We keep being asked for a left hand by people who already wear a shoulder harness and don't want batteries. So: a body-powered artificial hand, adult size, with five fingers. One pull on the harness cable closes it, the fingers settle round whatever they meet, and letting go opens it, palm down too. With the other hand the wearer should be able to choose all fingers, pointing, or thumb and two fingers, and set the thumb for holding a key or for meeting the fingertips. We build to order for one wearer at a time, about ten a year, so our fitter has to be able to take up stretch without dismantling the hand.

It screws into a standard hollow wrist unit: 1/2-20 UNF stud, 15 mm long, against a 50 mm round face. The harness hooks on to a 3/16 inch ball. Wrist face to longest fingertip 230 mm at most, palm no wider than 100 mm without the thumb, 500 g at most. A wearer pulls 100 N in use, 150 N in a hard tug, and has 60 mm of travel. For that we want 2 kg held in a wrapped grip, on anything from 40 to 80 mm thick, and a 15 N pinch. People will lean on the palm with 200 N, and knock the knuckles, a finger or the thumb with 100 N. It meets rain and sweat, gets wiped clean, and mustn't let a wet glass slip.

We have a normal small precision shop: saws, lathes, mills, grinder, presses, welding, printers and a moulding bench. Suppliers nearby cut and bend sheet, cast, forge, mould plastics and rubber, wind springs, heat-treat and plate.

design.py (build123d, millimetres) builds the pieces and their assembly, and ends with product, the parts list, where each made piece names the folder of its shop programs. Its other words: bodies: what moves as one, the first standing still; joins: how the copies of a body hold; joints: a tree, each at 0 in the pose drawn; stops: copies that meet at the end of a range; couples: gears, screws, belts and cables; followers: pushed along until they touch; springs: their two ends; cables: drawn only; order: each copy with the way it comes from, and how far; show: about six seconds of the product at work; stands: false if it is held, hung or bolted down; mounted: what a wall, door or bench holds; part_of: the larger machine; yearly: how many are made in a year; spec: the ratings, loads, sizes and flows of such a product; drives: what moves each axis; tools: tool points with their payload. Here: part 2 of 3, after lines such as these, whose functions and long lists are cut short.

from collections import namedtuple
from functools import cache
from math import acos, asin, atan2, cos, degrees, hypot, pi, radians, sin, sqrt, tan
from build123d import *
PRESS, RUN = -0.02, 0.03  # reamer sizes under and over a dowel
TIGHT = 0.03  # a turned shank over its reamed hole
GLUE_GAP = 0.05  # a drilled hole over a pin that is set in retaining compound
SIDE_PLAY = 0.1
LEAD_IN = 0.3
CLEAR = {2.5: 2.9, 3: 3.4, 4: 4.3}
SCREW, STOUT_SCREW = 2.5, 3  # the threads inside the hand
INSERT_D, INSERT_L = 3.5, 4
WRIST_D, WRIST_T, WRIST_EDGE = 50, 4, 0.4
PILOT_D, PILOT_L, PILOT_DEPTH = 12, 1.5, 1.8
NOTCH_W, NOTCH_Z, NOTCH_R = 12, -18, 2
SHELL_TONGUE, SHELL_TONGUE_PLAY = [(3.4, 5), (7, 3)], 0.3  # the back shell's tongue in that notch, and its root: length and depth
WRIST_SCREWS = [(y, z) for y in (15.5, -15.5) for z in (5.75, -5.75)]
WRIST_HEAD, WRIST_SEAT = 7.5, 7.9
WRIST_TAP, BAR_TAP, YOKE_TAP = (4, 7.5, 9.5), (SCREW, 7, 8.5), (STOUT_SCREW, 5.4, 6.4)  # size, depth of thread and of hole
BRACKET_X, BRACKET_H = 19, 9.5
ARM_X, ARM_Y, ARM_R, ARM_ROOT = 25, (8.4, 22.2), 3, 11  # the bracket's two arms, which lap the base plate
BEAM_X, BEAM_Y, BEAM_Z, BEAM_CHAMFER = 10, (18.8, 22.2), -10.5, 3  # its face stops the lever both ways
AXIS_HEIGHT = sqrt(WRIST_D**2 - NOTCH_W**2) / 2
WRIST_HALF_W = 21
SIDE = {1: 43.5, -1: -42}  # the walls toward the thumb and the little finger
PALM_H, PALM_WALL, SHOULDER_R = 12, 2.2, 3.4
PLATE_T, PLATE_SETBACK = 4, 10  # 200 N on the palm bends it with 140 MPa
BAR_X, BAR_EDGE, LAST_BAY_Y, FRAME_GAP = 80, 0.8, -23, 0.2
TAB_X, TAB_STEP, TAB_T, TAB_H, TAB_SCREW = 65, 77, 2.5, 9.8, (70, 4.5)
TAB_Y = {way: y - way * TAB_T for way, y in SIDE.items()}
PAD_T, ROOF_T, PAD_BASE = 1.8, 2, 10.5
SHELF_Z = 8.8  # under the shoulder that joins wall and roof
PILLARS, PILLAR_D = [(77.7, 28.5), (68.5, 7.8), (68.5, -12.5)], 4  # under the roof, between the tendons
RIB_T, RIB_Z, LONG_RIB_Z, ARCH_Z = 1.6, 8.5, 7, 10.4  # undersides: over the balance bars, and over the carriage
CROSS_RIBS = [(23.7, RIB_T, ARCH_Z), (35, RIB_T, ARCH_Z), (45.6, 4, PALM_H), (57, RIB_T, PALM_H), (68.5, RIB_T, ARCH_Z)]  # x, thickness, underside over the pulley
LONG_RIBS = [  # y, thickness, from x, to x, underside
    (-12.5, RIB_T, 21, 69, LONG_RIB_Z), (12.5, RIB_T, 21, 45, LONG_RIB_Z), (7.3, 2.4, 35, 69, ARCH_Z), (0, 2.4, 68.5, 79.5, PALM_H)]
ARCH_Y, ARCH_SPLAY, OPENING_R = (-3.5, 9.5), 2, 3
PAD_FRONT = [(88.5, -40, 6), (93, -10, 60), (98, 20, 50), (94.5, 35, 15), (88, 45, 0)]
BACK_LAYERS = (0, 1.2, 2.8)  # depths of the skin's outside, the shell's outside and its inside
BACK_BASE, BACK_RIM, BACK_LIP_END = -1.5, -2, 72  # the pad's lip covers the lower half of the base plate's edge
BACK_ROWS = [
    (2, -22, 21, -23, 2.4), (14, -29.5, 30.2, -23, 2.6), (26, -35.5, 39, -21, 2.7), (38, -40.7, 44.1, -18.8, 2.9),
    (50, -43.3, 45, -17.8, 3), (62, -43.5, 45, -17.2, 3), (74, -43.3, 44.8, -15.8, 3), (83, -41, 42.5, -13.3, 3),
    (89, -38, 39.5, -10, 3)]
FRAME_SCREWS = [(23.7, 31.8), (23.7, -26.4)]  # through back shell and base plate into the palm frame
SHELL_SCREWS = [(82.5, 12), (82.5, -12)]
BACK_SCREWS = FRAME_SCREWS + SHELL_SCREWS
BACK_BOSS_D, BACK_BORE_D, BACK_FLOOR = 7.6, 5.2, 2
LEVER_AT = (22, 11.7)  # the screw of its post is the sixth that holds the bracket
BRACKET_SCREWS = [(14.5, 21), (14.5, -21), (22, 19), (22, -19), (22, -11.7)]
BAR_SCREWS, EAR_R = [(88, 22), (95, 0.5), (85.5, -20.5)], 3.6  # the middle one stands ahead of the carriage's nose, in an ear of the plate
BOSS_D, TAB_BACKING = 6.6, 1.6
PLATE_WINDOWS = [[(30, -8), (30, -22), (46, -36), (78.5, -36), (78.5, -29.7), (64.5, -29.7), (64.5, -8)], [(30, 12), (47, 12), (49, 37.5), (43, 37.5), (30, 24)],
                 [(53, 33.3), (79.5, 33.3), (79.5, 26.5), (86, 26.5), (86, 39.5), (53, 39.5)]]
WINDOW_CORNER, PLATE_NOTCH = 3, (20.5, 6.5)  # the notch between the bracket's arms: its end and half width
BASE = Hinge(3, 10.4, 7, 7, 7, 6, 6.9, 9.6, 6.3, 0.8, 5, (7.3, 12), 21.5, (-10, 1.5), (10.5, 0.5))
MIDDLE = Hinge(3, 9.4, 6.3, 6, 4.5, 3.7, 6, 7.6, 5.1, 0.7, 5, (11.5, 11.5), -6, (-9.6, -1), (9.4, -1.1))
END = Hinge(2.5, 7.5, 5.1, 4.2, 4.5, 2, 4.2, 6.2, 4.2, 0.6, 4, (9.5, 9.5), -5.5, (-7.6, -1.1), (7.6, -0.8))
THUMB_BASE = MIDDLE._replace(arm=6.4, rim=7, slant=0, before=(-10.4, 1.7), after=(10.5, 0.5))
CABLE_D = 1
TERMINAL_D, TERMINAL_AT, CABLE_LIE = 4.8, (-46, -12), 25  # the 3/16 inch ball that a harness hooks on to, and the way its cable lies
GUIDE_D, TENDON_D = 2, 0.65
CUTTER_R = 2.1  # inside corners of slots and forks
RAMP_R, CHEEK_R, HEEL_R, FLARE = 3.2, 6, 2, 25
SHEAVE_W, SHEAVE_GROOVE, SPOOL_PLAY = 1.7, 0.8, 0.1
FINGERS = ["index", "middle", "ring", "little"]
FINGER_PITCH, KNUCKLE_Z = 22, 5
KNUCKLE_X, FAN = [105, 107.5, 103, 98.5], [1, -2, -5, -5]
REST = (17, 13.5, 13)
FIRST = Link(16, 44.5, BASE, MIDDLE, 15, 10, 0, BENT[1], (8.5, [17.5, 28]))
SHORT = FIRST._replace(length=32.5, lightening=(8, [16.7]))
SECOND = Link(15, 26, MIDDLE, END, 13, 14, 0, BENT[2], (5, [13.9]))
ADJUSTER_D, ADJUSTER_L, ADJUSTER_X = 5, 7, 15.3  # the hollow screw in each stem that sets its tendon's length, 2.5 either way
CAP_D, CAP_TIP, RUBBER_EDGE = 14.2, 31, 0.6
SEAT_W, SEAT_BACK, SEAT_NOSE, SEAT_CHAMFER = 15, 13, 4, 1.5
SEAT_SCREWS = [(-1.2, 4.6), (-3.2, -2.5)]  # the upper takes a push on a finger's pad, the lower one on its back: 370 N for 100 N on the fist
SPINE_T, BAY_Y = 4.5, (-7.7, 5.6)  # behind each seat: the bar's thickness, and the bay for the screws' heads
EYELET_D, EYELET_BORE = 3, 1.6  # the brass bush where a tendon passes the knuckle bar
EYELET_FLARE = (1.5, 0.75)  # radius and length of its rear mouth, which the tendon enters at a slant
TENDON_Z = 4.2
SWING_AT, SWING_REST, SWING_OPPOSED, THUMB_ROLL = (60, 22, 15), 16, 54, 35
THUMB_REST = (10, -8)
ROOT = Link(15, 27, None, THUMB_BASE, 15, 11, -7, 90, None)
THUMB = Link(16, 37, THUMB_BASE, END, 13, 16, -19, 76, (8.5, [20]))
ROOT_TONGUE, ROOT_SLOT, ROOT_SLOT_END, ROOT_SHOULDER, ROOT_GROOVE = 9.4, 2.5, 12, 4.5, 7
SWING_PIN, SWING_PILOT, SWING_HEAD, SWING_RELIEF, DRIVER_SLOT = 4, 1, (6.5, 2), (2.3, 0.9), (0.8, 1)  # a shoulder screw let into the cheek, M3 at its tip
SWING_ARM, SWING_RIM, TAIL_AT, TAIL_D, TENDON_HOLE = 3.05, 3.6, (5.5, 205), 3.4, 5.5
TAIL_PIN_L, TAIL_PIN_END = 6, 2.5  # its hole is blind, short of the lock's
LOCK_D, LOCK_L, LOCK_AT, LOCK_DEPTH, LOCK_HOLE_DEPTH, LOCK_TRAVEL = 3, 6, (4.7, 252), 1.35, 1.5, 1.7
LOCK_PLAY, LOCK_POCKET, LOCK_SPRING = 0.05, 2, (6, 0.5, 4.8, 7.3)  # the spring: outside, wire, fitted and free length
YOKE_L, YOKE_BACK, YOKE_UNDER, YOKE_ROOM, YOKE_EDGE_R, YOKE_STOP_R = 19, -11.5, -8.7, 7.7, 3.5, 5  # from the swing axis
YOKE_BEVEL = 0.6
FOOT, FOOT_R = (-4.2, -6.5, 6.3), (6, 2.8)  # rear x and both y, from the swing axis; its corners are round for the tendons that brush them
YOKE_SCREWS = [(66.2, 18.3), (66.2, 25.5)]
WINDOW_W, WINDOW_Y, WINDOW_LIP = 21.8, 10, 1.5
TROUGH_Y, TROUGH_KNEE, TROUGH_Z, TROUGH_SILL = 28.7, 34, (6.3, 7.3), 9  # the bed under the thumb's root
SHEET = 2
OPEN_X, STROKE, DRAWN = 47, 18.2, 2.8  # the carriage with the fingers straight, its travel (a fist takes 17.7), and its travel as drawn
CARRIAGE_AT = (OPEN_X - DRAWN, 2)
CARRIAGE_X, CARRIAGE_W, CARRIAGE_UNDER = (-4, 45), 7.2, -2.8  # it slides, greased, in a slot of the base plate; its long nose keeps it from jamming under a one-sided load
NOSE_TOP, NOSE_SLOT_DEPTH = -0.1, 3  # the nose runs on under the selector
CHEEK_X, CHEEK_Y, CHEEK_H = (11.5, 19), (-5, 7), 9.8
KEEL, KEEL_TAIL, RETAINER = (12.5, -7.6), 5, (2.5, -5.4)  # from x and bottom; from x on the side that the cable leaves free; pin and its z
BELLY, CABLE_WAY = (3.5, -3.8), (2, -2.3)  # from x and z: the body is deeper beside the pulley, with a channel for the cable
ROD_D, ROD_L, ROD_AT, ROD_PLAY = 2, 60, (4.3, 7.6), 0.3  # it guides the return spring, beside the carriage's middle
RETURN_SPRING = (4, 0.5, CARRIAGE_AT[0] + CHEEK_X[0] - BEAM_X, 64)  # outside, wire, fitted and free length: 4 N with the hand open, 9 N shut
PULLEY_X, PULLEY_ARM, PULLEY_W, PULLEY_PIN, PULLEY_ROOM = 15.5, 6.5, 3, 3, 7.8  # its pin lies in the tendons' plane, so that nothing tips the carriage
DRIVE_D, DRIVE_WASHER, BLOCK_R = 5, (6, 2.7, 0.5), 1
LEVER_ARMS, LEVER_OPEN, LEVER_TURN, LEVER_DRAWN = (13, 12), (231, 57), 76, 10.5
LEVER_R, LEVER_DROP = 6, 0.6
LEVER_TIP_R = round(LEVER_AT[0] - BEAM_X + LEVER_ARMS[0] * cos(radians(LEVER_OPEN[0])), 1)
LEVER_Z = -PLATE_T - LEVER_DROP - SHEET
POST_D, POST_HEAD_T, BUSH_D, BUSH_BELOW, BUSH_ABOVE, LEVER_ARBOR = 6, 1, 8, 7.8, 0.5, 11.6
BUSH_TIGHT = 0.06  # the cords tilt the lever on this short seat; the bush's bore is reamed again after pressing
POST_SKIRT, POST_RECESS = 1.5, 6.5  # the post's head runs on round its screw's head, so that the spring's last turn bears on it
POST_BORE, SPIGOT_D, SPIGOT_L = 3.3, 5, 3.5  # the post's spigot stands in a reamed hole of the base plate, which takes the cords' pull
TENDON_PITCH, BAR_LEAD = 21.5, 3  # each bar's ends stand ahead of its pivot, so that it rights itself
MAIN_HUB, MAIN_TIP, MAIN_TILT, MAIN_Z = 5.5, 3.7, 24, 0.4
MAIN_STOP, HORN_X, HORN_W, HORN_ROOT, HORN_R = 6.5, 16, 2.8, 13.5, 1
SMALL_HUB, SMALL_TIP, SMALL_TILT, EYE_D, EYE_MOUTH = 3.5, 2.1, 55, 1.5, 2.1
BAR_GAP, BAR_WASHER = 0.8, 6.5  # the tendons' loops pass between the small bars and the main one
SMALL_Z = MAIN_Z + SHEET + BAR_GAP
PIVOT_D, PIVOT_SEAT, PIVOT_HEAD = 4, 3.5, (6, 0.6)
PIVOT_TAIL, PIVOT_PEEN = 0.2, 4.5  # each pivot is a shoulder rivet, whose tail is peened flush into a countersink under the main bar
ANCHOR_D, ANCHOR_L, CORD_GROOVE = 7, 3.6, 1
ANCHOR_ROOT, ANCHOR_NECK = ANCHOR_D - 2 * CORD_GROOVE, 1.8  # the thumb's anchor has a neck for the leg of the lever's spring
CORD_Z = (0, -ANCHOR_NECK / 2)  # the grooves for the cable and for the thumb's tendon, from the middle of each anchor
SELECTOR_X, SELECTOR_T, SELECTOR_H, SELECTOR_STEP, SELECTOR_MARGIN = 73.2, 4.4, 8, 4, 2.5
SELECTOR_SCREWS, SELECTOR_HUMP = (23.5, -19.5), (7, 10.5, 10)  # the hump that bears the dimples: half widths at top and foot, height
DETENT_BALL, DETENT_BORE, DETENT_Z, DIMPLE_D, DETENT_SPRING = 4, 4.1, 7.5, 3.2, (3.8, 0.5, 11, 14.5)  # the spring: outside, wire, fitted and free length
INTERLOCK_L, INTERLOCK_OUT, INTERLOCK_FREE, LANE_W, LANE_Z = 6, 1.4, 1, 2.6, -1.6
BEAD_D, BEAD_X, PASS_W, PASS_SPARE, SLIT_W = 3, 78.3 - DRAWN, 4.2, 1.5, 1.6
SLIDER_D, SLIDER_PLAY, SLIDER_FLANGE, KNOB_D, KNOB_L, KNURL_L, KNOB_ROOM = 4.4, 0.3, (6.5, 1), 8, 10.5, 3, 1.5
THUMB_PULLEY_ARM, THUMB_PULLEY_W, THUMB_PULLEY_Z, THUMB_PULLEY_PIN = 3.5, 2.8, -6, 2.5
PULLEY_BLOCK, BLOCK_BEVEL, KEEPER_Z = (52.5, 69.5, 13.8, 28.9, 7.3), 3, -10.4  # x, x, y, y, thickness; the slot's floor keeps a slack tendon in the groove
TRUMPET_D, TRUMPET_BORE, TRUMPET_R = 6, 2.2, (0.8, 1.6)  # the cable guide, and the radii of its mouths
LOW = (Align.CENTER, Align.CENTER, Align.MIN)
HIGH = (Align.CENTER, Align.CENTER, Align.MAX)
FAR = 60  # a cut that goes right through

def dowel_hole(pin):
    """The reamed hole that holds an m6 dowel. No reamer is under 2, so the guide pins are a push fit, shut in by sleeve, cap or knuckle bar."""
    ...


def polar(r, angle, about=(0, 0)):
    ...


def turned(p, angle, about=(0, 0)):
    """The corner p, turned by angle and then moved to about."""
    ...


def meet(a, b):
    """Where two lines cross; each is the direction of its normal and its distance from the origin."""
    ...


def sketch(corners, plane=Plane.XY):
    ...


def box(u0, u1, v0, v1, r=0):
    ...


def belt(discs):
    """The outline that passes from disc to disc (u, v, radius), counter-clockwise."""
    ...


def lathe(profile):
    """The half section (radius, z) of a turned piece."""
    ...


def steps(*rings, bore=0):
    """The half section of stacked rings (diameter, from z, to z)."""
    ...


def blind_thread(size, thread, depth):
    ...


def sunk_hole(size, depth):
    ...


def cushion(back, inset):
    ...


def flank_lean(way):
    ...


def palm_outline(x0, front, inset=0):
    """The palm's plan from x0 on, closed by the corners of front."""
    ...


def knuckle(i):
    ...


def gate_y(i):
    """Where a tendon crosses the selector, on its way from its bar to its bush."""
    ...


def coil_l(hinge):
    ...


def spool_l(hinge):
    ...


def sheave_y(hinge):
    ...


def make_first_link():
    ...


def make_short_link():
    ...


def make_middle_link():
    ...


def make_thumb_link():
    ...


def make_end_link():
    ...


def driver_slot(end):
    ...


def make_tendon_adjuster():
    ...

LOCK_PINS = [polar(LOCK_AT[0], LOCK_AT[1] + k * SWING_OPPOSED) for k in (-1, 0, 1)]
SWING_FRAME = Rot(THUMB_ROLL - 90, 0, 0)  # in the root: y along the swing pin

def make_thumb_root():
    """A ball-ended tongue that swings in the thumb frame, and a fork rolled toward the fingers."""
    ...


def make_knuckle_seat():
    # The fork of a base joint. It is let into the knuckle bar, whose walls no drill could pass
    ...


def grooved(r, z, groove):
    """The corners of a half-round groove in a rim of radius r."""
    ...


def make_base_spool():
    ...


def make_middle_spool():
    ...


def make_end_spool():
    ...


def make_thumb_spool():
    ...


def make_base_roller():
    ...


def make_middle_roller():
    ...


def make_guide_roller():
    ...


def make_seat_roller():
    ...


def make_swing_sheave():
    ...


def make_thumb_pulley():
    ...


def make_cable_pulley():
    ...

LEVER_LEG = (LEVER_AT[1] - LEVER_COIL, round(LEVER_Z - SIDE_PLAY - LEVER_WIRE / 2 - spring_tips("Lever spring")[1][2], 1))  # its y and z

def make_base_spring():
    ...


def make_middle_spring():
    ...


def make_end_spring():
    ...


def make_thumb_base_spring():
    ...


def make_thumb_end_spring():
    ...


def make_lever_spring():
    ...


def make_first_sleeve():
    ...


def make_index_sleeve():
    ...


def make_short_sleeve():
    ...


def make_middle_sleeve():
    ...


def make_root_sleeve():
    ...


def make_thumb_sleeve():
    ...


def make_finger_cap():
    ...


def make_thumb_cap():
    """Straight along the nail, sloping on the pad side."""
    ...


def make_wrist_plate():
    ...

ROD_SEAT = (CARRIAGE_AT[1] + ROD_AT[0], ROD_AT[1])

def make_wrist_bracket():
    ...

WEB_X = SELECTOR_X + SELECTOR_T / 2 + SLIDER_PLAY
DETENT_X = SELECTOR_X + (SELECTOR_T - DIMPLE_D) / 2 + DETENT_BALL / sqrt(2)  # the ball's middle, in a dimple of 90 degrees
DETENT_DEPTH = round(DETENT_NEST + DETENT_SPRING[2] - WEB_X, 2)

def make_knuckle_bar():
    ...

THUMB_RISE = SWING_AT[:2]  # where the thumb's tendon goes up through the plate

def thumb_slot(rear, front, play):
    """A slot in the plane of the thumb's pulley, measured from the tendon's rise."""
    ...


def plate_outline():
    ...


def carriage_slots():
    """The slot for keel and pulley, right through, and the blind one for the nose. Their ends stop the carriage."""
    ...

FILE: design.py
def interlock_pocket():
    y, r = CARRIAGE_AT[1], LANE_W / 2
    return box(SELECTOR_X - r, SELECTOR_X + r, y - SELECTOR_STEP - r, y + SELECTOR_STEP + r, r)


def plate_cutouts():
    slide, slider = SELECTOR_STEP + SLIDER_D / 2, (SLIDER_D + SLIDER_PLAY) / 2
    return [thumb_slot(-2 * THUMB_PULLEY_ARM - 2, 2, 0.6),
            *(box(SELECTOR_X - slider, SELECTOR_X + slider, v - slide, v + slide, SLIDER_D / 2) for v in SELECTOR_SCREWS),
            *([(*corner, WINDOW_CORNER) for corner in window] for window in PLATE_WINDOWS)]


PLATE_SUNK = [(BAR_SCREWS, SCREW), (BRACKET_SCREWS, STOUT_SCREW)]
PLATE_HOLES = [(FRAME_SCREWS, CLEAR[SCREW]), (YOKE_SCREWS, CLEAR[STOUT_SCREW])]


def make_base_plate():
    # It ties wrist to knuckles and carries the mechanism
    with BuildPart() as part:
        extrude(sketch(plate_outline()), -PLATE_T)
        through, blind = carriage_slots()
        for corners in [through, *plate_cutouts()]:
            extrude(sketch(corners), FAR, both=True, mode=Mode.SUBTRACT)
        extrude(sketch(blind), -NOSE_SLOT_DEPTH, mode=Mode.SUBTRACT)
        extrude(sketch(interlock_pocket()), LANE_Z, mode=Mode.SUBTRACT)
        for places, size in PLATE_SUNK:
            with Locations(*(Plane((x, y, -PLATE_T), z_dir=(0, 0, -1)) for x, y in places)):
                sunk_hole(size, PLATE_T)
        for places, diameter in [*PLATE_HOLES, (SHELL_SCREWS, SCREW), ([LEVER_AT], SPIGOT_D)]:
            with Locations(*places):
                Hole(diameter / 2)
    return part.part


def yoke_outline():
    """The thumb frame along the swing axis. The root's shoulder stops on its slanted face at the side, and on its top when opposed."""
    s, y = ROOT_SHOULDER, FOOT[2]
    stop = (SWING_REST, s)
    return [(YOKE_BACK, -SWING_AT[2]), (y, -SWING_AT[2]), meet((0, y), stop), (*meet(stop, (90, s)), YOKE_STOP_R), (YOKE_BACK, s, YOKE_EDGE_R)]


def foot_outline():
    (x, y0, y1), (rear, front) = FOOT, FOOT_R
    return [(x, y0, rear), (YOKE_L / 2, y0, front), (YOKE_L / 2, y1, front), (x, y1, rear)]


YOKE_GAP = (-ROOT_TONGUE / 2, ROOT_TONGUE / 2 + LOCK_TRAVEL)
SWING_SHOULDER = YOKE_GAP[0] - SWING_PILOT


def yoke_gap():
    return box(*YOKE_GAP, -YOKE_ROOM, FAR, CUTTER_R)


def make_thumb_frame():
    """Drawn about the swing axis."""
    with BuildPart() as part:
        extrude(sketch(yoke_outline(), Plane.YZ), YOKE_L / 2, both=True)
        chamfer(part.faces().filter_by(Axis.X).edges(), YOKE_BEVEL)
        split(bisect_by=Plane.XY.offset(YOKE_UNDER))
        extrude(sketch(foot_outline(), Plane.XY.offset(YOKE_UNDER)), -SWING_AT[2] - YOKE_UNDER)
        extrude(sketch(yoke_gap(), Plane.XY.offset(-YOKE_ROOM)), FAR, mode=Mode.SUBTRACT)
        for way, at, size in ((1, (0, 0), SWING_HEAD[0]), (-1, (0, 0), STOUT_SCREW), *((-1, at, dowel_hole(LOCK_D)) for at in LOCK_PINS)):  # the pivot's head and thread, and the lock
            with Locations(Plane((way * YOKE_L / 2, *at), z_dir=(way, 0, 0))):
                Hole(size / 2, YOKE_L / 2)
        with Locations(Plane.YZ):
            Hole(SWING_PIN / 2, -SWING_SHOULDER)
        with Locations((0, 0, -YOKE_ROOM)):
            Hole(TENDON_HOLE / 2, SWING_AT[2])
        with Locations(*(Plane((x - SWING_AT[0], y - SWING_AT[1], -SWING_AT[2]), z_dir=(0, 0, -1)) for x, y in YOKE_SCREWS)):
            blind_thread(*YOKE_TAP)
    return part.part


def pivot_profile():
    """The half section (radius, x) of the swing pivot, from its tip."""
    end, tip, pin, head = YOKE_L / 2, STOUT_SCREW / 2, (SWING_PIN - RUN) / 2, (SWING_HEAD[0] - RUN) / 2
    return [(tip - LEAD_IN, -end), (tip, LEAD_IN - end), (tip, SWING_SHOULDER), (pin, SWING_SHOULDER), (pin, end - SWING_HEAD[1]), (head, end - SWING_HEAD[1]), (head, end)]


def make_swing_pivot():
    # It is screwed home on its shoulder; the root turns and slides on it, and its head backs the lock's spring
    (neck, width), end = SWING_RELIEF, YOKE_L / 2
    with BuildPart() as part:
        revolve(sketch([(-end, 0), *((x, r) for r, x in pivot_profile()), (end, 0)]), Axis.X)
        revolve(sketch(box(SWING_SHOULDER - width, SWING_SHOULDER, neck / 2, FAR)), Axis.X, mode=Mode.SUBTRACT)
        extrude(driver_slot(end), FAR, both=True, mode=Mode.SUBTRACT)
    return part.part


# ---- Covers
def window(margin=0):
    """The pad's opening for the thumb. The roof's is wider by the pad's lip, and has round corners."""
    x = SWING_AT[0]
    return box(x - WINDOW_W / 2 - margin, x + WINDOW_W / 2 + margin, WINDOW_Y - margin, FAR, OPENING_R if margin else 0)


def cross_rib(x, arch):
    """Seen along x. Those beside the thumb's opening end there."""
    (y0, y1), middle, low = ARCH_Y, CARRIAGE_AT[1], ARCH_Z
    top = [(middle + way * (PULLEY_W / 2 + 1), arch) for way in (-1, 1) if arch > low]
    end = [(y1, low), (y1 + ARCH_SPLAY, RIB_Z), (FAR, RIB_Z), (FAR, FAR)] if x < window()[0][0] else [(WINDOW_Y - WINDOW_LIP, low), (WINDOW_Y - WINDOW_LIP, FAR)]
    return [(-FAR, RIB_Z), (y0 - ARCH_SPLAY, RIB_Z), (y0, low), *top, *end, (-FAR, FAR)]


def bar_corner(way):
    """What the roof leaves free for a corner of the knuckle bar and the screws beside it. A lug between the two closes the gap."""
    x0, x1, y = TAB_STEP - FRAME_GAP, BAR_X - FRAME_GAP, abs(TAB_Y[way])
    corners = [(x0, FAR), (x0, y - SIDE_PLAY), (x1, y - SIDE_PLAY, CUTTER_R), (x1, y - INSERT_L), (x0, y - INSERT_L), (x0, y - 2 * BAY_Y[1]), (2 * FAR, y - 2 * BAY_Y[1]), (2 * FAR, FAR)]
    return [(u, way * v, *r) for u, v, *r in corners]


def make_palm_frame():
    """Side walls and the ribbed roof under the pad."""
    end, tab_y = BAR_X - FRAME_GAP, TAB_Y[1]
    plan = palm_outline(WRIST_T, [(end, SIDE[-1]), (end, SIDE[1])])
    room = palm_outline(0, [(2 * FAR, SIDE[-1] + PALM_WALL), (2 * FAR, SIDE[1] - PALM_WALL)], PALM_WALL)
    vault = cushion(False, PAD_T + ROOF_T)
    with BuildPart() as inside:
        extrude(sketch(palm_outline(WRIST_T, [(end, SIDE[-1] + PALM_WALL / 2), (end, SIDE[1] - PALM_WALL / 2)], PALM_WALL / 2)), PAD_BASE + 0.3)
        add(cushion(False, PAD_T + ROOF_T / 2))
    with BuildPart() as ribs:
        for x, thickness, arch in CROSS_RIBS:
            extrude(sketch(cross_rib(x, arch), Plane.YZ.offset(x)), thickness / 2, both=True)
        for y, thickness, x0, x1, z in LONG_RIBS:
            extrude(sketch(box(x0, x1, y - thickness / 2, y + thickness / 2), Plane.XY.offset(z)), FAR)
        with Locations(*PILLARS):
            Cylinder(PILLAR_D / 2, FAR, align=LOW)
        add(inside.part, mode=Mode.INTERSECT)
    with BuildPart() as part:
        extrude(sketch(plan), PALM_H)
        fillet([e for e in part.edges().group_by(Axis.Z)[-1] if e.center().Y < -WRIST_HALF_W], SHOULDER_R)
        add(cushion(False, PAD_T))
        extrude(sketch(box(WRIST_T, end, -FAR, FAR)), FAR, mode=Mode.INTERSECT)
        extrude(sketch(room), SHELF_Z, mode=Mode.SUBTRACT)
        add(vault, mode=Mode.SUBTRACT)
        add(Solid.extrude(min(vault.faces(), key=lambda face: face.bounding_box().size.Z), (0, 0, -PAD_BASE)), mode=Mode.SUBTRACT)
        add(ribs.part)
        for x, y in ((BRACKET_X, FAR), (ARM_X, ARM_Y[1] + CUTTER_R)):  # the roof's rear end lies on the bracket
            extrude(sketch(box(0, x + FRAME_GAP, -y, y)), BRACKET_H, mode=Mode.SUBTRACT)
        for way, y in TAB_Y.items():  # a block behind each tab, and a boss for each screw from below
            extrude(sketch(box(TAB_X - TAB_BACKING, TAB_STEP - FRAME_GAP, y - way * INSERT_L, y + way * 0.5)), PAD_BASE + 0.2)
            extrude(sketch(box(TAB_X - FRAME_GAP, 2 * FAR, y - way * 0.05, way * FAR)), TAB_H + 0.1, mode=Mode.SUBTRACT)
            extrude(sketch(bar_corner(way)), PALM_H + 0.05, dir=(0, 0, 1), mode=Mode.SUBTRACT)
        with Locations(*FRAME_SCREWS):
            Cylinder(BOSS_D / 2, PAD_BASE + 0.2, align=LOW)
        (x0, *_), (x1, *_) = window(WINDOW_LIP)[:2]
        extrude(sketch(box(x0, x1, TROUGH_Y, tab_y - 0.1), Plane.XY.offset(TROUGH_Z[0])), PALM_H - TROUGH_Z[0])
        extrude(sketch(window(WINDOW_LIP), Plane.XY.offset(PALM_H)), FAR, mode=Mode.SUBTRACT)
        trough = [(WINDOW_Y, TROUGH_Z[1]), (TROUGH_KNEE, TROUGH_Z[1]), (tab_y - 1, TROUGH_SILL - 1), (tab_y - 1, TROUGH_SILL + 0.5), (FAR, TROUGH_SILL + 0.5), (FAR, FAR), (WINDOW_Y, FAR)]
        extrude(sketch(trough, Plane.YZ.offset(SWING_AT[0])), WINDOW_W / 2, both=True, mode=Mode.SUBTRACT)
        with Locations((SELECTOR_X, SELECTOR_Y[1], 0)):  # the selector's end slides under the trough
            Box(SELECTOR_T + 2 * SLIDER_PLAY, 2 * (SELECTOR_STEP + SLIDER_PLAY), SELECTOR_H + SLIDER_PLAY, align=LOW, mode=Mode.SUBTRACT)
        with Locations(*(Plane((x, y, 0), z_dir=(0, 0, -1)) for x, y in FRAME_SCREWS)):
            Hole(INSERT_D / 2, INSERT_L + 1.5)
        with Locations(*(Plane((TAB_SCREW[0], y, TAB_SCREW[1]), z_dir=(0, way, 0)) for way, y in TAB_Y.items())):
            Hole(INSERT_D / 2, INSERT_L + 0.5)
    return part.part


def pad_plan():
    return [(WRIST_T, -FAR), (PAD_FRONT[0][0] - 20, -FAR), (PAD_FRONT[0][0] - 20, PAD_FRONT[0][1]), *PAD_FRONT, (WRIST_T, FAR)]


@cache
def palm_skin():
    with BuildPart() as part:
        add(cushion(False, 0))
        extrude(sketch(pad_plan(), Plane.XY.offset(PALM_H)), FAR, mode=Mode.INTERSECT)
        extrude(sketch(window()), FAR, mode=Mode.SUBTRACT)
    return part.part


@cache
def palm_roof():
    with BuildPart() as part:
        add(cushion(False, PAD_T))
        extrude(sketch(box(BAR_X, 2 * FAR, -FAR, FAR)), FAR, mode=Mode.SUBTRACT)
        extrude(sketch(window(WINDOW_LIP)), FAR, mode=Mode.SUBTRACT)
    return part.part


def make_palm_pad():
    with BuildPart() as part:
        add(palm_skin())
        add(palm_roof(), mode=Mode.SUBTRACT)
    return part.part


def knob_slot():
    y, r = SELECTOR_SCREWS[1], KNOB_D / 2 + KNOB_ROOM
    return box(SELECTOR_X - r, SELECTOR_X + r, y - SELECTOR_STEP - r, y + SELECTOR_STEP + r, r)


@cache
def back_body(layers, top):
    """The back of the hand up to z = top, less so many layers."""
    with BuildPart() as part:
        add(cushion(True, BACK_LAYERS[layers]))
        start = WRIST_T if layers < 2 else 0
        extrude(sketch(box(start, BACK_ROWS[-1][0] - 0.5 - BACK_LAYERS[layers], -FAR, FAR), Plane.XY.offset(top)), -FAR, mode=Mode.INTERSECT)
    return part.part


def make_back_shell():
    # The hard shell under the back pad
    with BuildPart() as room:
        add(back_body(2, -PLATE_T))
        with Locations(*BACK_SCREWS):
            Cylinder(BACK_BOSS_D / 2, FAR, mode=Mode.SUBTRACT)
    with BuildPart() as part:
        add(back_body(1, -PLATE_T))
        add(room.part, mode=Mode.SUBTRACT)
        w, top = NOTCH_W / 2 - SHELL_TONGUE_PLAY, NOTCH_Z - SHELL_TONGUE_PLAY
        for length, depth in SHELL_TONGUE:
            tongue = [(-w, top - depth), (w, top - depth), (w, top, NOTCH_R), (-w, top, NOTCH_R)]
            extrude(sketch(tongue, Plane.YZ.offset(SHELL_TONGUE_PLAY)), length)
        extrude(sketch(knob_slot()), -FAR, mode=Mode.SUBTRACT)
        with Locations(*((x, y, -PLATE_T - BACK_FLOOR) for x, y in BACK_SCREWS)):
            Cylinder(BACK_BORE_D / 2, FAR, align=HIGH, mode=Mode.SUBTRACT)
            Cylinder(CLEAR[SCREW] / 2, FAR, mode=Mode.SUBTRACT)
        with Locations(Pos(*FRAME_SCREWS[0], -PLATE_T - BACK_FLOOR) * Rot(0, 0, degrees(flank_lean(1)))):  # this bore opens through the flank
            Box(BACK_BORE_D, FAR, FAR, align=(Align.CENTER, Align.MIN, Align.MAX), mode=Mode.SUBTRACT)
    return part.part


def plate_room():
    """What the back pad's lip leaves free for the base plate."""
    front = [(BACK_LIP_END, SIDE[-1]), (BACK_LIP_END, -FAR), (2 * FAR, -FAR), (2 * FAR, FAR), (BACK_LIP_END, FAR), (BACK_LIP_END, SIDE[1])]
    return sketch(palm_outline(0, front), Plane.XY.offset(-PLATE_T))


@cache
def back_skin():
    with BuildPart() as part:
        add(back_body(0, BACK_RIM))
        fillet(part.edges().group_by(Axis.Z)[-1].filter_by(lambda edge: abs(edge.center().Y) > WRIST_HALF_W), RUBBER_EDGE)
    return part.part


def make_back_pad():
    with BuildPart() as part:
        add(back_skin())
        add(back_body(1, -PLATE_T), mode=Mode.SUBTRACT)
        extrude(plate_room(), PLATE_T, mode=Mode.SUBTRACT)
        extrude(sketch(knob_slot()), -FAR, mode=Mode.SUBTRACT)
        with Locations(*BACK_SCREWS):
            Cylinder(BACK_BORE_D / 2, FAR, mode=Mode.SUBTRACT)
    return part.part


# ---- The mechanism in the palm
ANCHORS = [polar(arm, angle - LEVER_OPEN[1]) for arm, angle in zip(LEVER_ARMS, LEVER_OPEN)]  # for the pull cable, and for the thumb's tendon


def lever_outline():
    return belt([(0, 0, LEVER_R), (*ANCHORS[1], LEVER_TIP_R), (0, 0, LEVER_R), (*ANCHORS[0], LEVER_TIP_R)])


def make_lever():
    with BuildPart() as part:
        extrude(sketch(lever_outline()), SHEET)
        Hole(BUSH_D / 2)
        with Locations(*((x, y, SHEET) for x, y in ANCHORS)):
            sunk_hole(SCREW, SHEET)
    return part.part


POST_L = LEVER_DROP + SHEET + BUSH_BELOW + SIDE_PLAY
PIVOT_L = BAR_GAP + SHEET + SIDE_PLAY
SLIDER_L = PLATE_T + 0.15
TRUMPET_L = BEAM_X - WRIST_T - PILOT_DEPTH
EYELET_L = SPINE_T - 0.1
TURNED = {  # rings (diameter, from z, to z), and bore
    "Lever bush": ([(BUSH_D + BUSH_TIGHT, -SHEET - BUSH_ABOVE, 0), (LEVER_ARBOR, 0, BUSH_BELOW)], POST_D + RUN),
    "Lever post": ([(SPIGOT_D - RUN, -SPIGOT_L, 0), (POST_D - RUN, 0, POST_L), (LEVER_ARBOR, POST_L, POST_L + POST_HEAD_T + POST_SKIRT)], POST_BORE),
    "Bar pivot": ([(PIVOT_SEAT + TIGHT, -SHEET - PIVOT_TAIL, 0), (PIVOT_D - 0.05, 0, PIVOT_L), (PIVOT_HEAD[0], PIVOT_L, PIVOT_L + PIVOT_HEAD[1])], 0),
    "Bar washer": ([(BAR_WASHER, 0, BAR_GAP)], PIVOT_D + 0.1),
    "Tail roller": ([(TAIL_D, SIDE_PLAY - ROOT_SLOT / 2, ROOT_SLOT / 2 - SIDE_PLAY)], GUIDE_D + SPOOL_PLAY),
    "Cable guide": ([(TRUMPET_D + TIGHT, -TRUMPET_L, 0)], TRUMPET_BORE),
    "Tendon bush": ([(EYELET_D + TIGHT, -EYELET_L, 0)], EYELET_BORE),
    "Selector bush": ([(SLIDER_FLANGE[0], -SLIDER_L - SLIDER_FLANGE[1], -SLIDER_L), (SLIDER_D, -SLIDER_L, 0)], SCREW + 0.2),
    "Selector knob": ([(KNOB_D, -SLIDER_L - KNOB_L, -SLIDER_L), (SLIDER_D, -SLIDER_L, 0)], SCREW + 0.2),
}
WITH_LEAD_IN = ("Lever bush", "Lever post", "Bar pivot", "Cable guide", "Tendon bush")
KNOB_BORE = 5


def make_turned(name):
    rings, bore = TURNED[name]
    with BuildPart() as part:
        revolve(lathe(steps(*rings, bore=bore)), Axis.Z)
        if name in WITH_LEAD_IN:
            chamfer(part.edges().filter_by(GeomType.CIRCLE).group_by(Axis.Z)[0].sort_by(SortBy.RADIUS)[-1], LEAD_IN)
        if name == "Cable guide":
            for end, r in zip((0, -1), TRUMPET_R):
                fillet(part.edges().filter_by(GeomType.CIRCLE).group_by(Axis.Z)[end].sort_by(SortBy.RADIUS)[0], r)
        if name == "Selector knob":
            with Locations((0, 0, -SLIDER_L - SLIDER_FLANGE[1])):
                Cylinder(KNOB_BORE / 2, FAR, align=HIGH, mode=Mode.SUBTRACT)
    return part.part


def make_lever_bush():
    return make_turned("Lever bush")


def make_lever_post():
    with BuildPart() as part:
        add(make_turned("Lever post"))
        with Locations((0, 0, POST_L + POST_HEAD_T)):
            Cylinder(POST_RECESS / 2, FAR, align=LOW, mode=Mode.SUBTRACT)
    return part.part


def make_bar_pivot():
    """As set: the turned rivet with its tail peened."""
    with BuildPart() as part:
        add(make_turned("Bar pivot"))
        split(bisect_by=Plane.XY.offset(-SHEET))
        with Locations((0, 0, -SHEET)):
            Cone(PIVOT_PEEN / 2, 0, PIVOT_PEEN / 2, align=LOW)
    return part.part


def make_cable_guide():
    return make_turned("Cable guide")


def make_tendon_bush():
    (r, length), bore = EYELET_FLARE, EYELET_BORE / 2
    throat = length - EYELET_L
    with BuildPart() as part:
        add(make_turned("Tendon bush"))
        revolve(lathe([(0, -FAR), (bore + r, -FAR), (bore + r, throat - r), (bore, throat - r, r), (bore, throat), (0, throat)]), Axis.Z, mode=Mode.SUBTRACT)
    return part.part


def make_bar_washer():
    return make_turned("Bar washer")


def make_tail_roller():
    return make_turned("Tail roller")


def make_selector_bush():
    return make_turned("Selector bush")


def make_selector_knob():
    return make_turned("Selector knob")


def make_cable_anchor():
    r, half, bore = ANCHOR_D / 2, ANCHOR_L / 2, SCREW / 2
    with BuildPart() as part:
        revolve(lathe([(bore, -half), (r, -half), *grooved(r, 0, CORD_GROOVE), (r, half), (bore, half)]), Axis.Z)
    return part.part


def make_thumb_anchor():
    """The spring's leg is shut in between the lever and a flange, which keeps it off the tendon's loop."""
    half, z = ANCHOR_L / 2, CORD_Z[1]
    with BuildPart() as part:
        revolve(lathe(steps((ANCHOR_D, -half, half - ANCHOR_NECK), (ANCHOR_ROOT, half - ANCHOR_NECK, half), bore=SCREW)), Axis.Z)
        revolve(lathe(box(ANCHOR_ROOT / 2, FAR, z - SHEAVE_GROOVE / 2, z + SHEAVE_GROOVE / 2)), Axis.Z, mode=Mode.SUBTRACT)
    return part.part


def pulley_slot():
    return thumb_slot(-3 * THUMB_PULLEY_ARM - 2, 2.4, SIDE_PLAY)


THUMB_PULLEY = Pos(*THUMB_RISE, THUMB_PULLEY_Z) * Pos(-THUMB_PULLEY_ARM, 0, 0)


def block_outline():
    x0, x1, y0, y1, _ = PULLEY_BLOCK
    return [(*corner, BLOCK_R) for corner in ((x0, y0), (x1, y0), (x1, y1), (x0 + 2 * BLOCK_BEVEL, y1), (x0, y1 - BLOCK_BEVEL))]


def make_pulley_block():
    with BuildPart() as part:
        extrude(sketch(block_outline(), Plane.XY.offset(-PLATE_T)), -PULLEY_BLOCK[4])
        extrude(sketch(pulley_slot(), Plane.XY.offset(KEEPER_Z)), FAR, mode=Mode.SUBTRACT)
        with Locations(*(Plane((x, y, -PLATE_T - PULLEY_BLOCK[4]), z_dir=(0, 0, -1)) for x, y in YOKE_SCREWS)):
            sunk_hole(STOUT_SCREW, FAR)
        with Locations(THUMB_PULLEY * Rot(90, 0, 0)):
            Hole(dowel_hole(THUMB_PULLEY_PIN) / 2)
    return part.part


DRIVE_TOP = MAIN_Z + SHEET + SIDE_PLAY
CARRIAGE_PINS = [(TENDON_Z, PULLEY_PIN), RETAINER[::-1]]  # z and diameter

def carriage_outlines():
    """Plans of the body in the plate's slot, of the cheeks that ride on the plate, of the keel under it, and of the pulley's slot."""
    (rear, front), (y0, y1), w, slot = CHEEK_X, CHEEK_Y, CARRIAGE_W / 2, PULLEY_W / 2 + SIDE_PLAY
    keel = [(KEEL[0], -w), (front, -w, BLOCK_R), (front, w, BLOCK_R), (KEEL_TAIL, w, BLOCK_R), (KEEL_TAIL, slot)]
    return box(*CARRIAGE_X, -w, w, BLOCK_R), box(rear, front, y0, y1), keel, box(PULLEY_X - PULLEY_ROOM, PULLEY_X + PULLEY_ROOM, -slot, slot, slot)


def belly_outlines():
    w, slot = CARRIAGE_W / 2, PULLEY_W / 2 + SIDE_PLAY
    return box(BELLY[0], CHEEK_X[1], -w, w, BLOCK_R), box(CABLE_WAY[0], PULLEY_X, -slot, slot, slot)


CROSSING_X = SELECTOR_X - OPEN_X  # where the selector's dowel stands over the nose with the hand open


def nose_ribs():
    start = CROSSING_X + GUIDE_D / 2 + INTERLOCK_FREE
    return [box(start, CARRIAGE_X[1], y + LANE_W / 2, y + SELECTOR_STEP - LANE_W / 2) for y in (-SELECTOR_STEP, 0)]


def make_carriage():
    """Drawn about the journal of the main bar, with the base plate's top at z = 0."""
    body, cheeks, keel, slot = carriage_outlines()
    with BuildPart() as part:
        extrude(sketch(body, Plane.XY.offset(CARRIAGE_UNDER)), MAIN_Z - CARRIAGE_UNDER)
        for x, z in ((CHEEK_X[1], NOSE_TOP), (CROSSING_X - LANE_W / 2, LANE_Z)):
            extrude(sketch(box(x, FAR, -FAR, FAR), Plane.XY.offset(z)), FAR, mode=Mode.SUBTRACT)
        for rib in nose_ribs():
            extrude(sketch(rib, Plane.XY.offset(LANE_Z)), NOSE_TOP - LANE_Z)
        extrude(sketch(cheeks), CHEEK_H)
        extrude(sketch(keel), KEEL[1])
        belly, channel = belly_outlines()
        extrude(sketch(belly), BELLY[1])
        extrude(sketch(channel, Plane.XY.offset(CABLE_WAY[1])), -FAR, mode=Mode.SUBTRACT)
        Cylinder((DRIVE_D - 0.05) / 2, DRIVE_TOP, align=LOW)
        extrude(sketch(slot), FAR, both=True, mode=Mode.SUBTRACT)
        Hole(SCREW / 2)
        for z, pin in CARRIAGE_PINS:
            with Locations(Plane((PULLEY_X, 0, z), z_dir=(0, 1, 0))):
                Hole(dowel_hole(pin) / 2)
        with Locations(Plane((CHEEK_X[1], *ROD_AT), z_dir=(1, 0, 0))):
            Hole((ROD_D + ROD_PLAY) / 2)
    return part.part


def make_spring_rod():
    with BuildPart() as part:
        Cylinder(ROD_D / 2, ROD_L, rotation=(0, 90, 0), align=LOW)
    return part.part


def main_bar_outline():
    bar, front, y = belt([(0, 0, MAIN_HUB), (BAR_LEAD, -TENDON_PITCH, MAIN_TIP), (BAR_LEAD, TENDON_PITCH, MAIN_TIP)]), BAR_LEAD + MAIN_TIP, CHEEK_Y[1]
    horn = [meet((0, front), (90 + MAIN_STOP, y)), turned((HORN_X, y), MAIN_STOP), turned((HORN_X, y + HORN_W), MAIN_STOP), (front, HORN_ROOT)]
    return bar[:3] + [(*corner, HORN_R) for corner in horn] + bar[3:]


def make_main_bar():
    with BuildPart() as part:
        extrude(sketch(main_bar_outline()), SHEET)
        Hole(DRIVE_D / 2)
        with Locations(*(Plane((BAR_LEAD, way * TENDON_PITCH, 0), z_dir=(0, 0, -1)) for way in (1, -1))):
            CounterSinkHole(PIVOT_SEAT / 2, PIVOT_PEEN / 2, SHEET, 90)
    return part.part


def small_bar_outline():
    return belt([(0, 0, SMALL_HUB), (BAR_LEAD, -TENDON_PITCH / 2, SMALL_TIP), (BAR_LEAD, TENDON_PITCH / 2, SMALL_TIP)])


EYES = [Plane((BAR_LEAD, y * TENDON_PITCH / 2, z), z_dir=(0, 0, up)) for y in (1, -1) for z, up in ((SHEET, 1), (0, -1))]  # both mouths of each


def make_small_bar():
    with BuildPart() as part:
        extrude(sketch(small_bar_outline()), SHEET)
        Hole(PIVOT_D / 2)
        with Locations(*EYES):
            CounterSinkHole(EYE_D / 2, EYE_MOUTH / 2, SHEET, 90)
    return part.part


SELECTOR_Y = (gate_y(3) + SELECTOR_MARGIN, gate_y(0) - SELECTOR_MARGIN)


def selector_openings():
    """Wide openings that pass a tendon's ball, then slits that stop it. It is set with the hand open. In the middle every finger closes;
    a step to the thumb holds the index open (pointing), a step away holds ring and little open (a three-digit pinch)."""
    step, z, wide, slim, (index, middle, ring, little) = SELECTOR_STEP, TENDON_Z, PASS_W / 2, SLIT_W / 2, map(gate_y, range(4))
    span, deep = lambda y0, y1, r: box(y0 - r, y1 + r, z - r, z + r, r), step + SELECTOR_MARGIN
    return ([span(middle - step - PASS_SPARE, middle + step + PASS_SPARE, wide), span(ring - step, ring, wide)],
            [span(index - deep, index, slim), span(ring, ring + deep, slim), span(little, little + deep, slim)])


def selector_outline():
    (y0, y1), (top, foot, height), r = SELECTOR_Y, SELECTOR_HUMP, RAMP_R
    return [(y0, 0), (y1, 0), (y1, SELECTOR_H), (foot, SELECTOR_H, r), (top, height), (-top, height), (-foot, SELECTOR_H, r), (y0, SELECTOR_H)]


DIMPLES = [(k * SELECTOR_STEP, DETENT_Z) for k in (-1, 0, 1)]


def make_selector():
    with BuildPart() as part:
        extrude(sketch(selector_outline(), Plane.YZ), SELECTOR_T / 2, both=True)
        for corners in sum(selector_openings(), []):
            extrude(sketch(corners, Plane.YZ), FAR, both=True, mode=Mode.SUBTRACT)
        with Locations(*((0, y) for y in SELECTOR_SCREWS)):
            Hole(SCREW / 2)
        with Locations(Plane((0, CARRIAGE_AT[1], 0), z_dir=(0, 0, -1))):
            Hole((GUIDE_D + GLUE_GAP) / 2, INTERLOCK_L - INTERLOCK_OUT)
        with Locations(*(Plane((SELECTOR_T / 2, y, z), z_dir=(1, 0, 0)) for y, z in DIMPLES)):
            Cone(0, DIMPLE_D / 2, DIMPLE_D / 2, align=HIGH, mode=Mode.SUBTRACT)
    return part.part


def make_coil_spring(outer, wire, length, _):
    with BuildPart() as part:
        Cylinder(outer / 2, length, align=LOW)
        Hole(outer / 2 - wire)
    return part.part


def make_detent_spring():
    return make_coil_spring(*DETENT_SPRING)


def make_carriage_spring():
    return make_coil_spring(*RETURN_SPRING)


def make_lock_spring():
    return make_coil_spring(*LOCK_SPRING)


# ---- Bought parts
def dowel(d, length):
    with BuildPart() as part:
        Cylinder(d / 2, length, align=LOW)
        chamfer(part.edges().filter_by(GeomType.CIRCLE), d / 10)
    return part.part


def screw(kind, d, length):
    head = {"sunk": [(1.12 * d, 0), (d / 2, -0.62 * d)], "slotted": [(WRIST_HEAD / 2, 0), (WRIST_HEAD / 2, -0.2), (d / 2, -0.2 - (WRIST_HEAD - d) / 2)],
            "cap": [(0.8 * d, d), (0.9 * d, 0.9 * d), (0.9 * d, 0), (d / 2, 0)],
            "button": [(0.4 * d, 0.55 * d), (0.85 * d, 0.3 * d, d), (0.95 * d, 0.08 * d), (0.95 * d, 0), (d / 2, 0)]}[kind]
    head = [c[:2] for c in head]
    top = head[0][1]
    with BuildPart() as part:
        revolve(lathe([(0, top), *head, (d / 2, 0.12 * d - length), (0.38 * d, -length), (0, -length)]), Axis.Z)
        with BuildSketch(Plane.XY.offset(top)):
            if kind == "slotted":
                Rectangle(2 * WRIST_HEAD, 1)
            else:
                RegularPolygon(1 if kind != "sunk" else 0.75, 6, major_radius=False)
        extrude(amount=-1, mode=Mode.SUBTRACT)
    return part.part


def ring(outer, bore, z0, z1):
    with BuildPart() as part:
        revolve(lathe(box(bore / 2, outer / 2, z0, z1)), Axis.Z)
    return part.part


def ball(d, bore=0):
    with BuildPart() as part:
        Sphere(d / 2)
        if bore:
            Hole(bore / 2)
    return part.part


# ---- Places
HAND = Pos(0, 0, AXIS_HEIGHT) * Rot(0, 0, 90)
DOWN, TO_WRIST, TO_TIP, TO_THUMB = Rot(180, 0, 0), Rot(0, -90, 0), Rot(0, 90, 0), Rot(-90, 0, 0)
UNDER = HAND * Pos(0, 0, -PLATE_T)
LINK_1, LINK_2 = [FIRST, FIRST, FIRST, SHORT, ROOT], [SECOND] * 4 + [THUMB]
SEATS = [HAND * Pos(*knuckle(i), KNUCKLE_Z) * Rot(0, 0, FAN[i]) for i in range(4)]
FIRSTS = [seat * Rot(0, -REST[0], 0) for seat in SEATS]
FORKS_1 = [first * Pos(link.length, 0, 0) for first, link in zip(FIRSTS, LINK_1)]
SECONDS = [fork * Rot(0, -REST[1], 0) for fork in FORKS_1]
FORKS_2 = [second * Pos(SECOND.length, 0, 0) for second in SECONDS]
TIPS = [fork * Rot(0, -REST[2], 0) for fork in FORKS_2]
YOKE = HAND * Pos(SWING_AT)
SWING = YOKE * Rot(SWING_REST, 0, 0) * Rot(0, 0, 90)
THUMB_ROOT = SWING * SWING_FRAME.inverse()
TAIL = SWING * Rot(0, -TAIL_AT[1], 0) * Pos(TAIL_AT[0], 0, 0)
PLACES_1 = FIRSTS + [THUMB_ROOT]
FORKS_1.append(THUMB_ROOT * Pos(ROOT.length, 0, 0))
SECONDS.append(FORKS_1[4] * Rot(0, -THUMB_REST[0], 0))
FORKS_2.append(SECONDS[4] * Pos(THUMB.length, 0, 0))
TIPS.append(FORKS_2[4] * Rot(0, -THUMB_REST[1], 0))
LOCK_SEAT = YOKE * Pos(ROOT_TONGUE / 2 - LOCK_POCKET, 0, 0) * TO_TIP
LEVER = HAND * Pos(*LEVER_AT, LEVER_Z) * Rot(0, 0, LEVER_OPEN[1] + LEVER_DRAWN)
LEVER_COIL_AT = HAND * Pos(*LEVER_AT, LEVER_LEG[1]) * Rot(0, 0, -90)
CARRIAGE = HAND * Pos(CARRIAGE_AT)
MAIN = HAND * Pos(*CARRIAGE_AT, MAIN_Z)
SMALLS = [HAND * Pos(CARRIAGE_AT[0] + BAR_LEAD, CARRIAGE_AT[1] + way * TENDON_PITCH, SMALL_Z) for way in (1, -1)]
SELECTOR = HAND * Pos(SELECTOR_X, 0, 0)
DETENT = HAND * Pos(DETENT_X, 0, DETENT_Z)
DETENT_SEAT = HAND * Pos(WEB_X + DETENT_DEPTH, 0, DETENT_Z) * TO_WRIST
RETURN_SEAT = HAND * Pos(BEAM_X, *ROD_SEAT) * TO_TIP
TERMINAL = HAND * Pos(*TERMINAL_AT, TERMINAL_D / 2 - AXIS_HEIGHT) * Rot(0, 0, CABLE_LIE) * TO_WRIST
TABS = [HAND * Pos(TAB_SCREW[0], SIDE[way], TAB_SCREW[1]) * Rot(-90 * way, 0, 0) for way in (1, -1)]


def across(place, length, at=(0, 0)):
    """For a pin of that length, centred across a link."""
    return place * Pos(at[0], -length / 2, at[1]) * TO_THUMB


def coil_place(hinge):
    start = coil_l(hinge) - hinge.wire / 2 - spool_l(hinge) / 2 + SIDE_PLAY / 2
    return Rot(0, hinge.slant, 0) * Location(Plane((0, start, 0), x_dir=(0, 0, -1), z_dir=(0, -1, 0)))


def in_line(place, hinge, at=(0, 0)):
    """For a sheave or roller in the plane of that joint's tendon."""
    return place * Pos(at[0], sheave_y(hinge), at[1]) * TO_THUMB


def roller_places(fork, tongue, hinge):
    """The rollers before and after a joint."""
    return [in_line(fork, hinge, hinge.before), in_line(tongue, hinge, hinge.after)]


if __name__ == "__main__":
    first_link, middle_link, end_link, seat = make_first_link(), make_middle_link(), make_end_link(), make_knuckle_seat()
    first_sleeve, middle_sleeve, finger_cap = make_first_sleeve(), make_middle_sleeve(), make_finger_cap()
    base_spool, middle_spool, end_spool = make_base_spool(), make_middle_spool(), make_end_spool()
    base_spring, middle_spring, end_spring = make_base_spring(), make_middle_spring(), make_end_spring()
    small_bar, bar_pivot, bar_washer = make_small_bar(), make_bar_pivot(), make_bar_washer()
    seat_roller, base_roller, middle_roller, guide_roller = make_seat_roller(), make_base_roller(), make_middle_roller(), make_guide_roller()
    tendon_bush, adjuster = make_tendon_bush(), make_tendon_adjuster()
    joint_pin, end_pin, small_pin, anchor_pin, lock_pin = dowel(3, 14), dowel(2.5, 12), dowel(2, 14), dowel(2, 10), dowel(LOCK_D, LOCK_L)
    sunk_5, sunk_6, sunk_10 = (screw("sunk", 2.5, length) for length in (5, 6, 10))
    stout_10, stout_16, wrist_screw = screw("sunk", 3, 10), screw("sunk", 3, 16), screw("slotted", 4, 10)
    cap_6, cap_10 = screw("cap", 2.5, 6), screw("cap", 2.5, 10)
    insert, bead = ring(INSERT_D, 2.5, -INSERT_L, 0), ball(BEAD_D, TENDON_D + 0.1)
    assembly = Compound(children=[
        HAND * make_base_plate(),  # Base plate-1
        HAND * make_wrist_plate(),  # Wrist plate-1
        HAND * make_wrist_bracket(),  # Wrist bracket-1
        HAND * make_knuckle_bar(),  # Knuckle bar-1
        HAND * make_palm_frame(),  # Palm frame-1
        HAND * make_palm_pad(),  # Palm pad-1
        HAND * make_back_shell(),  # Back shell-1
        HAND * make_back_pad(),  # Back pad-1
        *[place * seat for place in SEATS],  # Knuckle seat
        *[place * first_link for place in FIRSTS[:3]],  # First link
        FIRSTS[3] * make_short_link(),  # Short link-1
        *[place * middle_link for place in SECONDS[:4]],  # Middle link
        *[place * end_link for place in TIPS],  # End link
        FIRSTS[0] * make_index_sleeve(),  # Index sleeve-1
        *[place * first_sleeve for place in FIRSTS[1:3]],  # First sleeve
        FIRSTS[3] * make_short_sleeve(),  # Short sleeve-1
        *[place * middle_sleeve for place in SECONDS[:4]],  # Middle sleeve
        *[place * finger_cap for place in TIPS[:4]],  # Finger cap
        YOKE * make_thumb_frame(),  # Thumb frame-1
        THUMB_ROOT * make_thumb_root(),  # Thumb root-1
        SECONDS[4] * make_thumb_link(),  # Thumb link-1
        THUMB_ROOT * make_root_sleeve(),  # Root sleeve-1
        SECONDS[4] * make_thumb_sleeve(),  # Thumb sleeve-1
        TIPS[4] * make_thumb_cap(),  # Thumb cap-1
        *[in_line(place, BASE) * base_spool for place in SEATS],  # Base spool
        *[in_line(place, MIDDLE) * middle_spool for place in FORKS_1[:4]],  # Middle spool
        *[in_line(place, END) * end_spool for place in FORKS_2],  # End spool
        in_line(FORKS_1[4], THUMB_BASE) * make_thumb_spool(),  # Thumb spool-1
        *[in_line(place, BASE, BASE.before) * seat_roller for place in SEATS],  # Seat roller
        *[in_line(place, BASE, BASE.after) * base_roller for place in FIRSTS],  # Base roller
        *[place * middle_roller for i in range(5) for place in roller_places(FORKS_1[i], SECONDS[i], LINK_2[i].near)],  # Middle roller
        *[place * guide_roller for i in range(5) for place in roller_places(FORKS_2[i], TIPS[i], END)],  # Guide roller
        *[place * Pos(ADJUSTER_X, 0, 0) * adjuster for place in TIPS],  # Tendon adjuster
        *[place * coil_place(BASE) * base_spring for place in SEATS],  # Base spring
        *[place * coil_place(MIDDLE) * middle_spring for place in FORKS_1[:4]],  # Middle spring
        *[place * coil_place(END) * end_spring for place in FORKS_2[:4]],  # End spring
        FORKS_1[4] * coil_place(THUMB_BASE) * make_thumb_base_spring(),  # Thumb base spring-1
        FORKS_2[4] * coil_place(END) * make_thumb_end_spring(),  # Thumb end spring-1
        *[across(place, 14) * joint_pin for place in SEATS],  # Base pin
        *[across(place, 14) * joint_pin for place in FORKS_1],  # Middle pin
        *[across(place, 12) * end_pin for place in FORKS_2],  # End pin
        *[across(place, 14, BASE.before) * small_pin for place in SEATS],  # Seat guide
        *[across(place, 14, BASE.after) * small_pin for place in FIRSTS],  # First guide
        *[across(place, 14, MIDDLE.before) * small_pin for place in FORKS_1[:4]],  # Second guide
        across(FORKS_1[4], 12, THUMB_BASE.before) * dowel(2, 12),  # Root guide-1
        *[across(place, 14, link.near.after) * small_pin for place, link in zip(SECONDS, LINK_2)],  # Third guide
        *[across(place, 14, END.before) * small_pin for place in FORKS_2],  # Fourth guide
        *[across(place, 10, END.after) * anchor_pin for place in TIPS],  # Tendon pin
        *[place * Pos(-SEAT_BACK - 0.05, sheave_y(BASE), TENDON_Z - KNUCKLE_Z) * TO_TIP * tendon_bush for place in SEATS],  # Tendon bush
        YOKE * make_swing_pivot(),  # Swing pivot-1
        YOKE * TO_TIP * make_swing_sheave(),  # Swing sheave-1
        TAIL * TO_THUMB * make_tail_roller(),  # Tail roller-1
        TAIL * Pos(0, TAIL_PIN_END - TAIL_PIN_L, 0) * TO_THUMB * dowel(GUIDE_D, TAIL_PIN_L),  # Tail pin-1
        *[YOKE * Pos(YOKE_GAP[0] + LOCK_DEPTH, *at) * TO_WRIST * lock_pin for at in LOCK_PINS],  # Lock pin
        LOCK_SEAT * make_lock_spring(),  # Lock spring-1
        LEVER * make_lever(),  # Lever-1
        LEVER * DOWN * make_lever_bush(),  # Lever bush-1
        UNDER * Pos(LEVER_AT) * DOWN * make_lever_post(),  # Lever post-1
        LEVER_COIL_AT * make_lever_spring(),  # Lever spring-1
        LEVER * Pos(*ANCHORS[0], -ANCHOR_L / 2) * make_cable_anchor(),  # Cable anchor-1
        LEVER * Pos(*ANCHORS[1], -ANCHOR_L / 2) * make_thumb_anchor(),  # Thumb anchor-1
        *[LEVER * Pos(x, y, SHEET) * sunk_5 for x, y in ANCHORS],  # Anchor screw
        CARRIAGE * make_carriage(),  # Carriage-1
        CARRIAGE * Pos(PULLEY_X, 0, TENDON_Z) * TO_THUMB * make_cable_pulley(),  # Cable pulley-1
        CARRIAGE * Pos(PULLEY_X, CHEEK_Y[0], TENDON_Z) * TO_THUMB * dowel(PULLEY_PIN, CHEEK_Y[1] - CHEEK_Y[0]),  # Carriage pin-1
        RETURN_SEAT * make_carriage_spring(),  # Carriage spring-1
        HAND * Pos(WRIST_T, *ROD_SEAT) * make_spring_rod(),  # Spring rod-1
        across(CARRIAGE, 12, (PULLEY_X, RETAINER[1])) * dowel(RETAINER[0], 12),  # Retaining pin-1
        CARRIAGE * Pos(0, 0, DRIVE_TOP) * ring(*DRIVE_WASHER[:2], 0, DRIVE_WASHER[2]),  # Carriage washer-1
        CARRIAGE * Pos(0, 0, DRIVE_TOP + DRIVE_WASHER[2]) * screw("button", 2.5, 5),  # Carriage screw-1
        MAIN * make_main_bar(),  # Main bar-1
        *[place * small_bar for place in SMALLS],  # Small bar
        *[place * Pos(0, 0, -BAR_GAP) * bar_pivot for place in SMALLS],  # Bar pivot
        *[place * Pos(0, 0, -BAR_GAP) * bar_washer for place in SMALLS],  # Bar washer
        SELECTOR * make_selector(),  # Selector-1
        SELECTOR * Pos(0, SELECTOR_SCREWS[0]) * make_selector_bush(),  # Selector bush-1
        SELECTOR * Pos(0, SELECTOR_SCREWS[1]) * make_selector_knob(),  # Selector knob-1
        *[SELECTOR * Pos(0, y, -SLIDER_L - SLIDER_FLANGE[1]) * DOWN * cap_10 for y in SELECTOR_SCREWS],  # Selector screw
        SELECTOR * Pos(0, CARRIAGE_AT[1], -INTERLOCK_OUT) * dowel(GUIDE_D, INTERLOCK_L),  # Interlock pin-1
        DETENT * ball(DETENT_BALL),  # Detent ball-1
        DETENT_SEAT * make_detent_spring(),  # Detent spring-1
        *[HAND * Pos(BEAD_X, gate_y(i), TENDON_Z) * TO_TIP * bead for i in range(4)],  # Tendon ball
        HAND * make_pulley_block(),  # Pulley block-1
        HAND * THUMB_PULLEY * TO_THUMB * make_thumb_pulley(),  # Thumb pulley-1
        across(HAND * THUMB_PULLEY, 10) * dowel(THUMB_PULLEY_PIN, 10),  # Pulley pin-1
        HAND * Pos(BEAM_X, 0, 0) * TO_TIP * make_cable_guide(),  # Cable guide-1
        TERMINAL * ball(TERMINAL_D, CABLE_D + 0.1),  # Cable terminal-1
        *[HAND * Pos(0, y, z) * TO_WRIST * Rot(0, 0, a) * wrist_screw for (y, z), a in zip(WRIST_SCREWS, (100, 85, 65, 70))],  # Wrist screw
        *[place * Pos(-SEAT_BACK - SPINE_T, *at) * TO_WRIST * cap_10 for place in SEATS for at in SEAT_SCREWS],  # Seat screw
        *[UNDER * Pos(p) * DOWN * stout_10 for p in BRACKET_SCREWS],  # Bracket screw
        *[UNDER * Pos(p) * DOWN * sunk_10 for p in BAR_SCREWS],  # Plate screw
        UNDER * Pos(*LEVER_AT, -POST_L - POST_HEAD_T) * DOWN * screw("button", 3, 20),  # Post screw-1
        *[UNDER * Pos(x, y, -PULLEY_BLOCK[4]) * DOWN * stout_16 for x, y in YOKE_SCREWS],  # Thumb screw
        *[place * sunk_6 for place in TABS],  # Frame screw
        *[place * insert for place in [tab * Pos(0, 0, -TAB_T - 0.05) for tab in TABS] + [HAND * Pos(p) * DOWN for p in FRAME_SCREWS]],  # Insert
        *[UNDER * Pos(x, y, -BACK_FLOOR) * DOWN * cap_10 for x, y in FRAME_SCREWS],  # Long shell screw
        *[UNDER * Pos(x, y, -BACK_FLOOR) * DOWN * cap_6 for x, y in SHELL_SCREWS],  # Shell screw
    ])


# ---- The product
def spot(place, *point):
    return list((place * Pos(*point)).position)


def way(place, *direction):
    return list((place * Pos(*direction)).position - place.position)


def step(name, place, direction, travel):
    return {"put": name if isinstance(name, list) else [name], "from": way(place, *direction), "travel": travel}


def copies(name, *numbers):
    return [f"{name}-{n}" for n in numbers]


X, Y, Z, BACK, LEFT, BELOW = (1, 0, 0), (0, 1, 0), (0, 0, 1), (-1, 0, 0), (0, -1, 0), (0, 0, -1)
DIGITS = FINGERS + ["thumb"]
LINKS_1 = [*copies("First link", 1, 2, 3), "Short link-1", "Thumb root-1"]
LINKS_2 = [*copies("Middle link", 1, 2, 3, 4), "Thumb link-1"]
SLEEVES_1 = ["Index sleeve-1", *copies("First sleeve", 1, 2), "Short sleeve-1", "Root sleeve-1"]
SLEEVES_2 = [*copies("Middle sleeve", 1, 2, 3, 4), "Thumb sleeve-1"]
CAPS = [*copies("Finger cap", 1, 2, 3, 4), "Thumb cap-1"]
MIDDLE_SPRINGS = [*copies("Middle spring", 1, 2, 3, 4), "Thumb base spring-1"]
END_SPRINGS = [*copies("End spring", 1, 2, 3, 4), "Thumb end spring-1"]
BODIES_1 = [f"{f} first" for f in FINGERS] + ["thumb root"]
BODIES_2 = [f"{f} second" for f in FINGERS] + ["thumb first"]
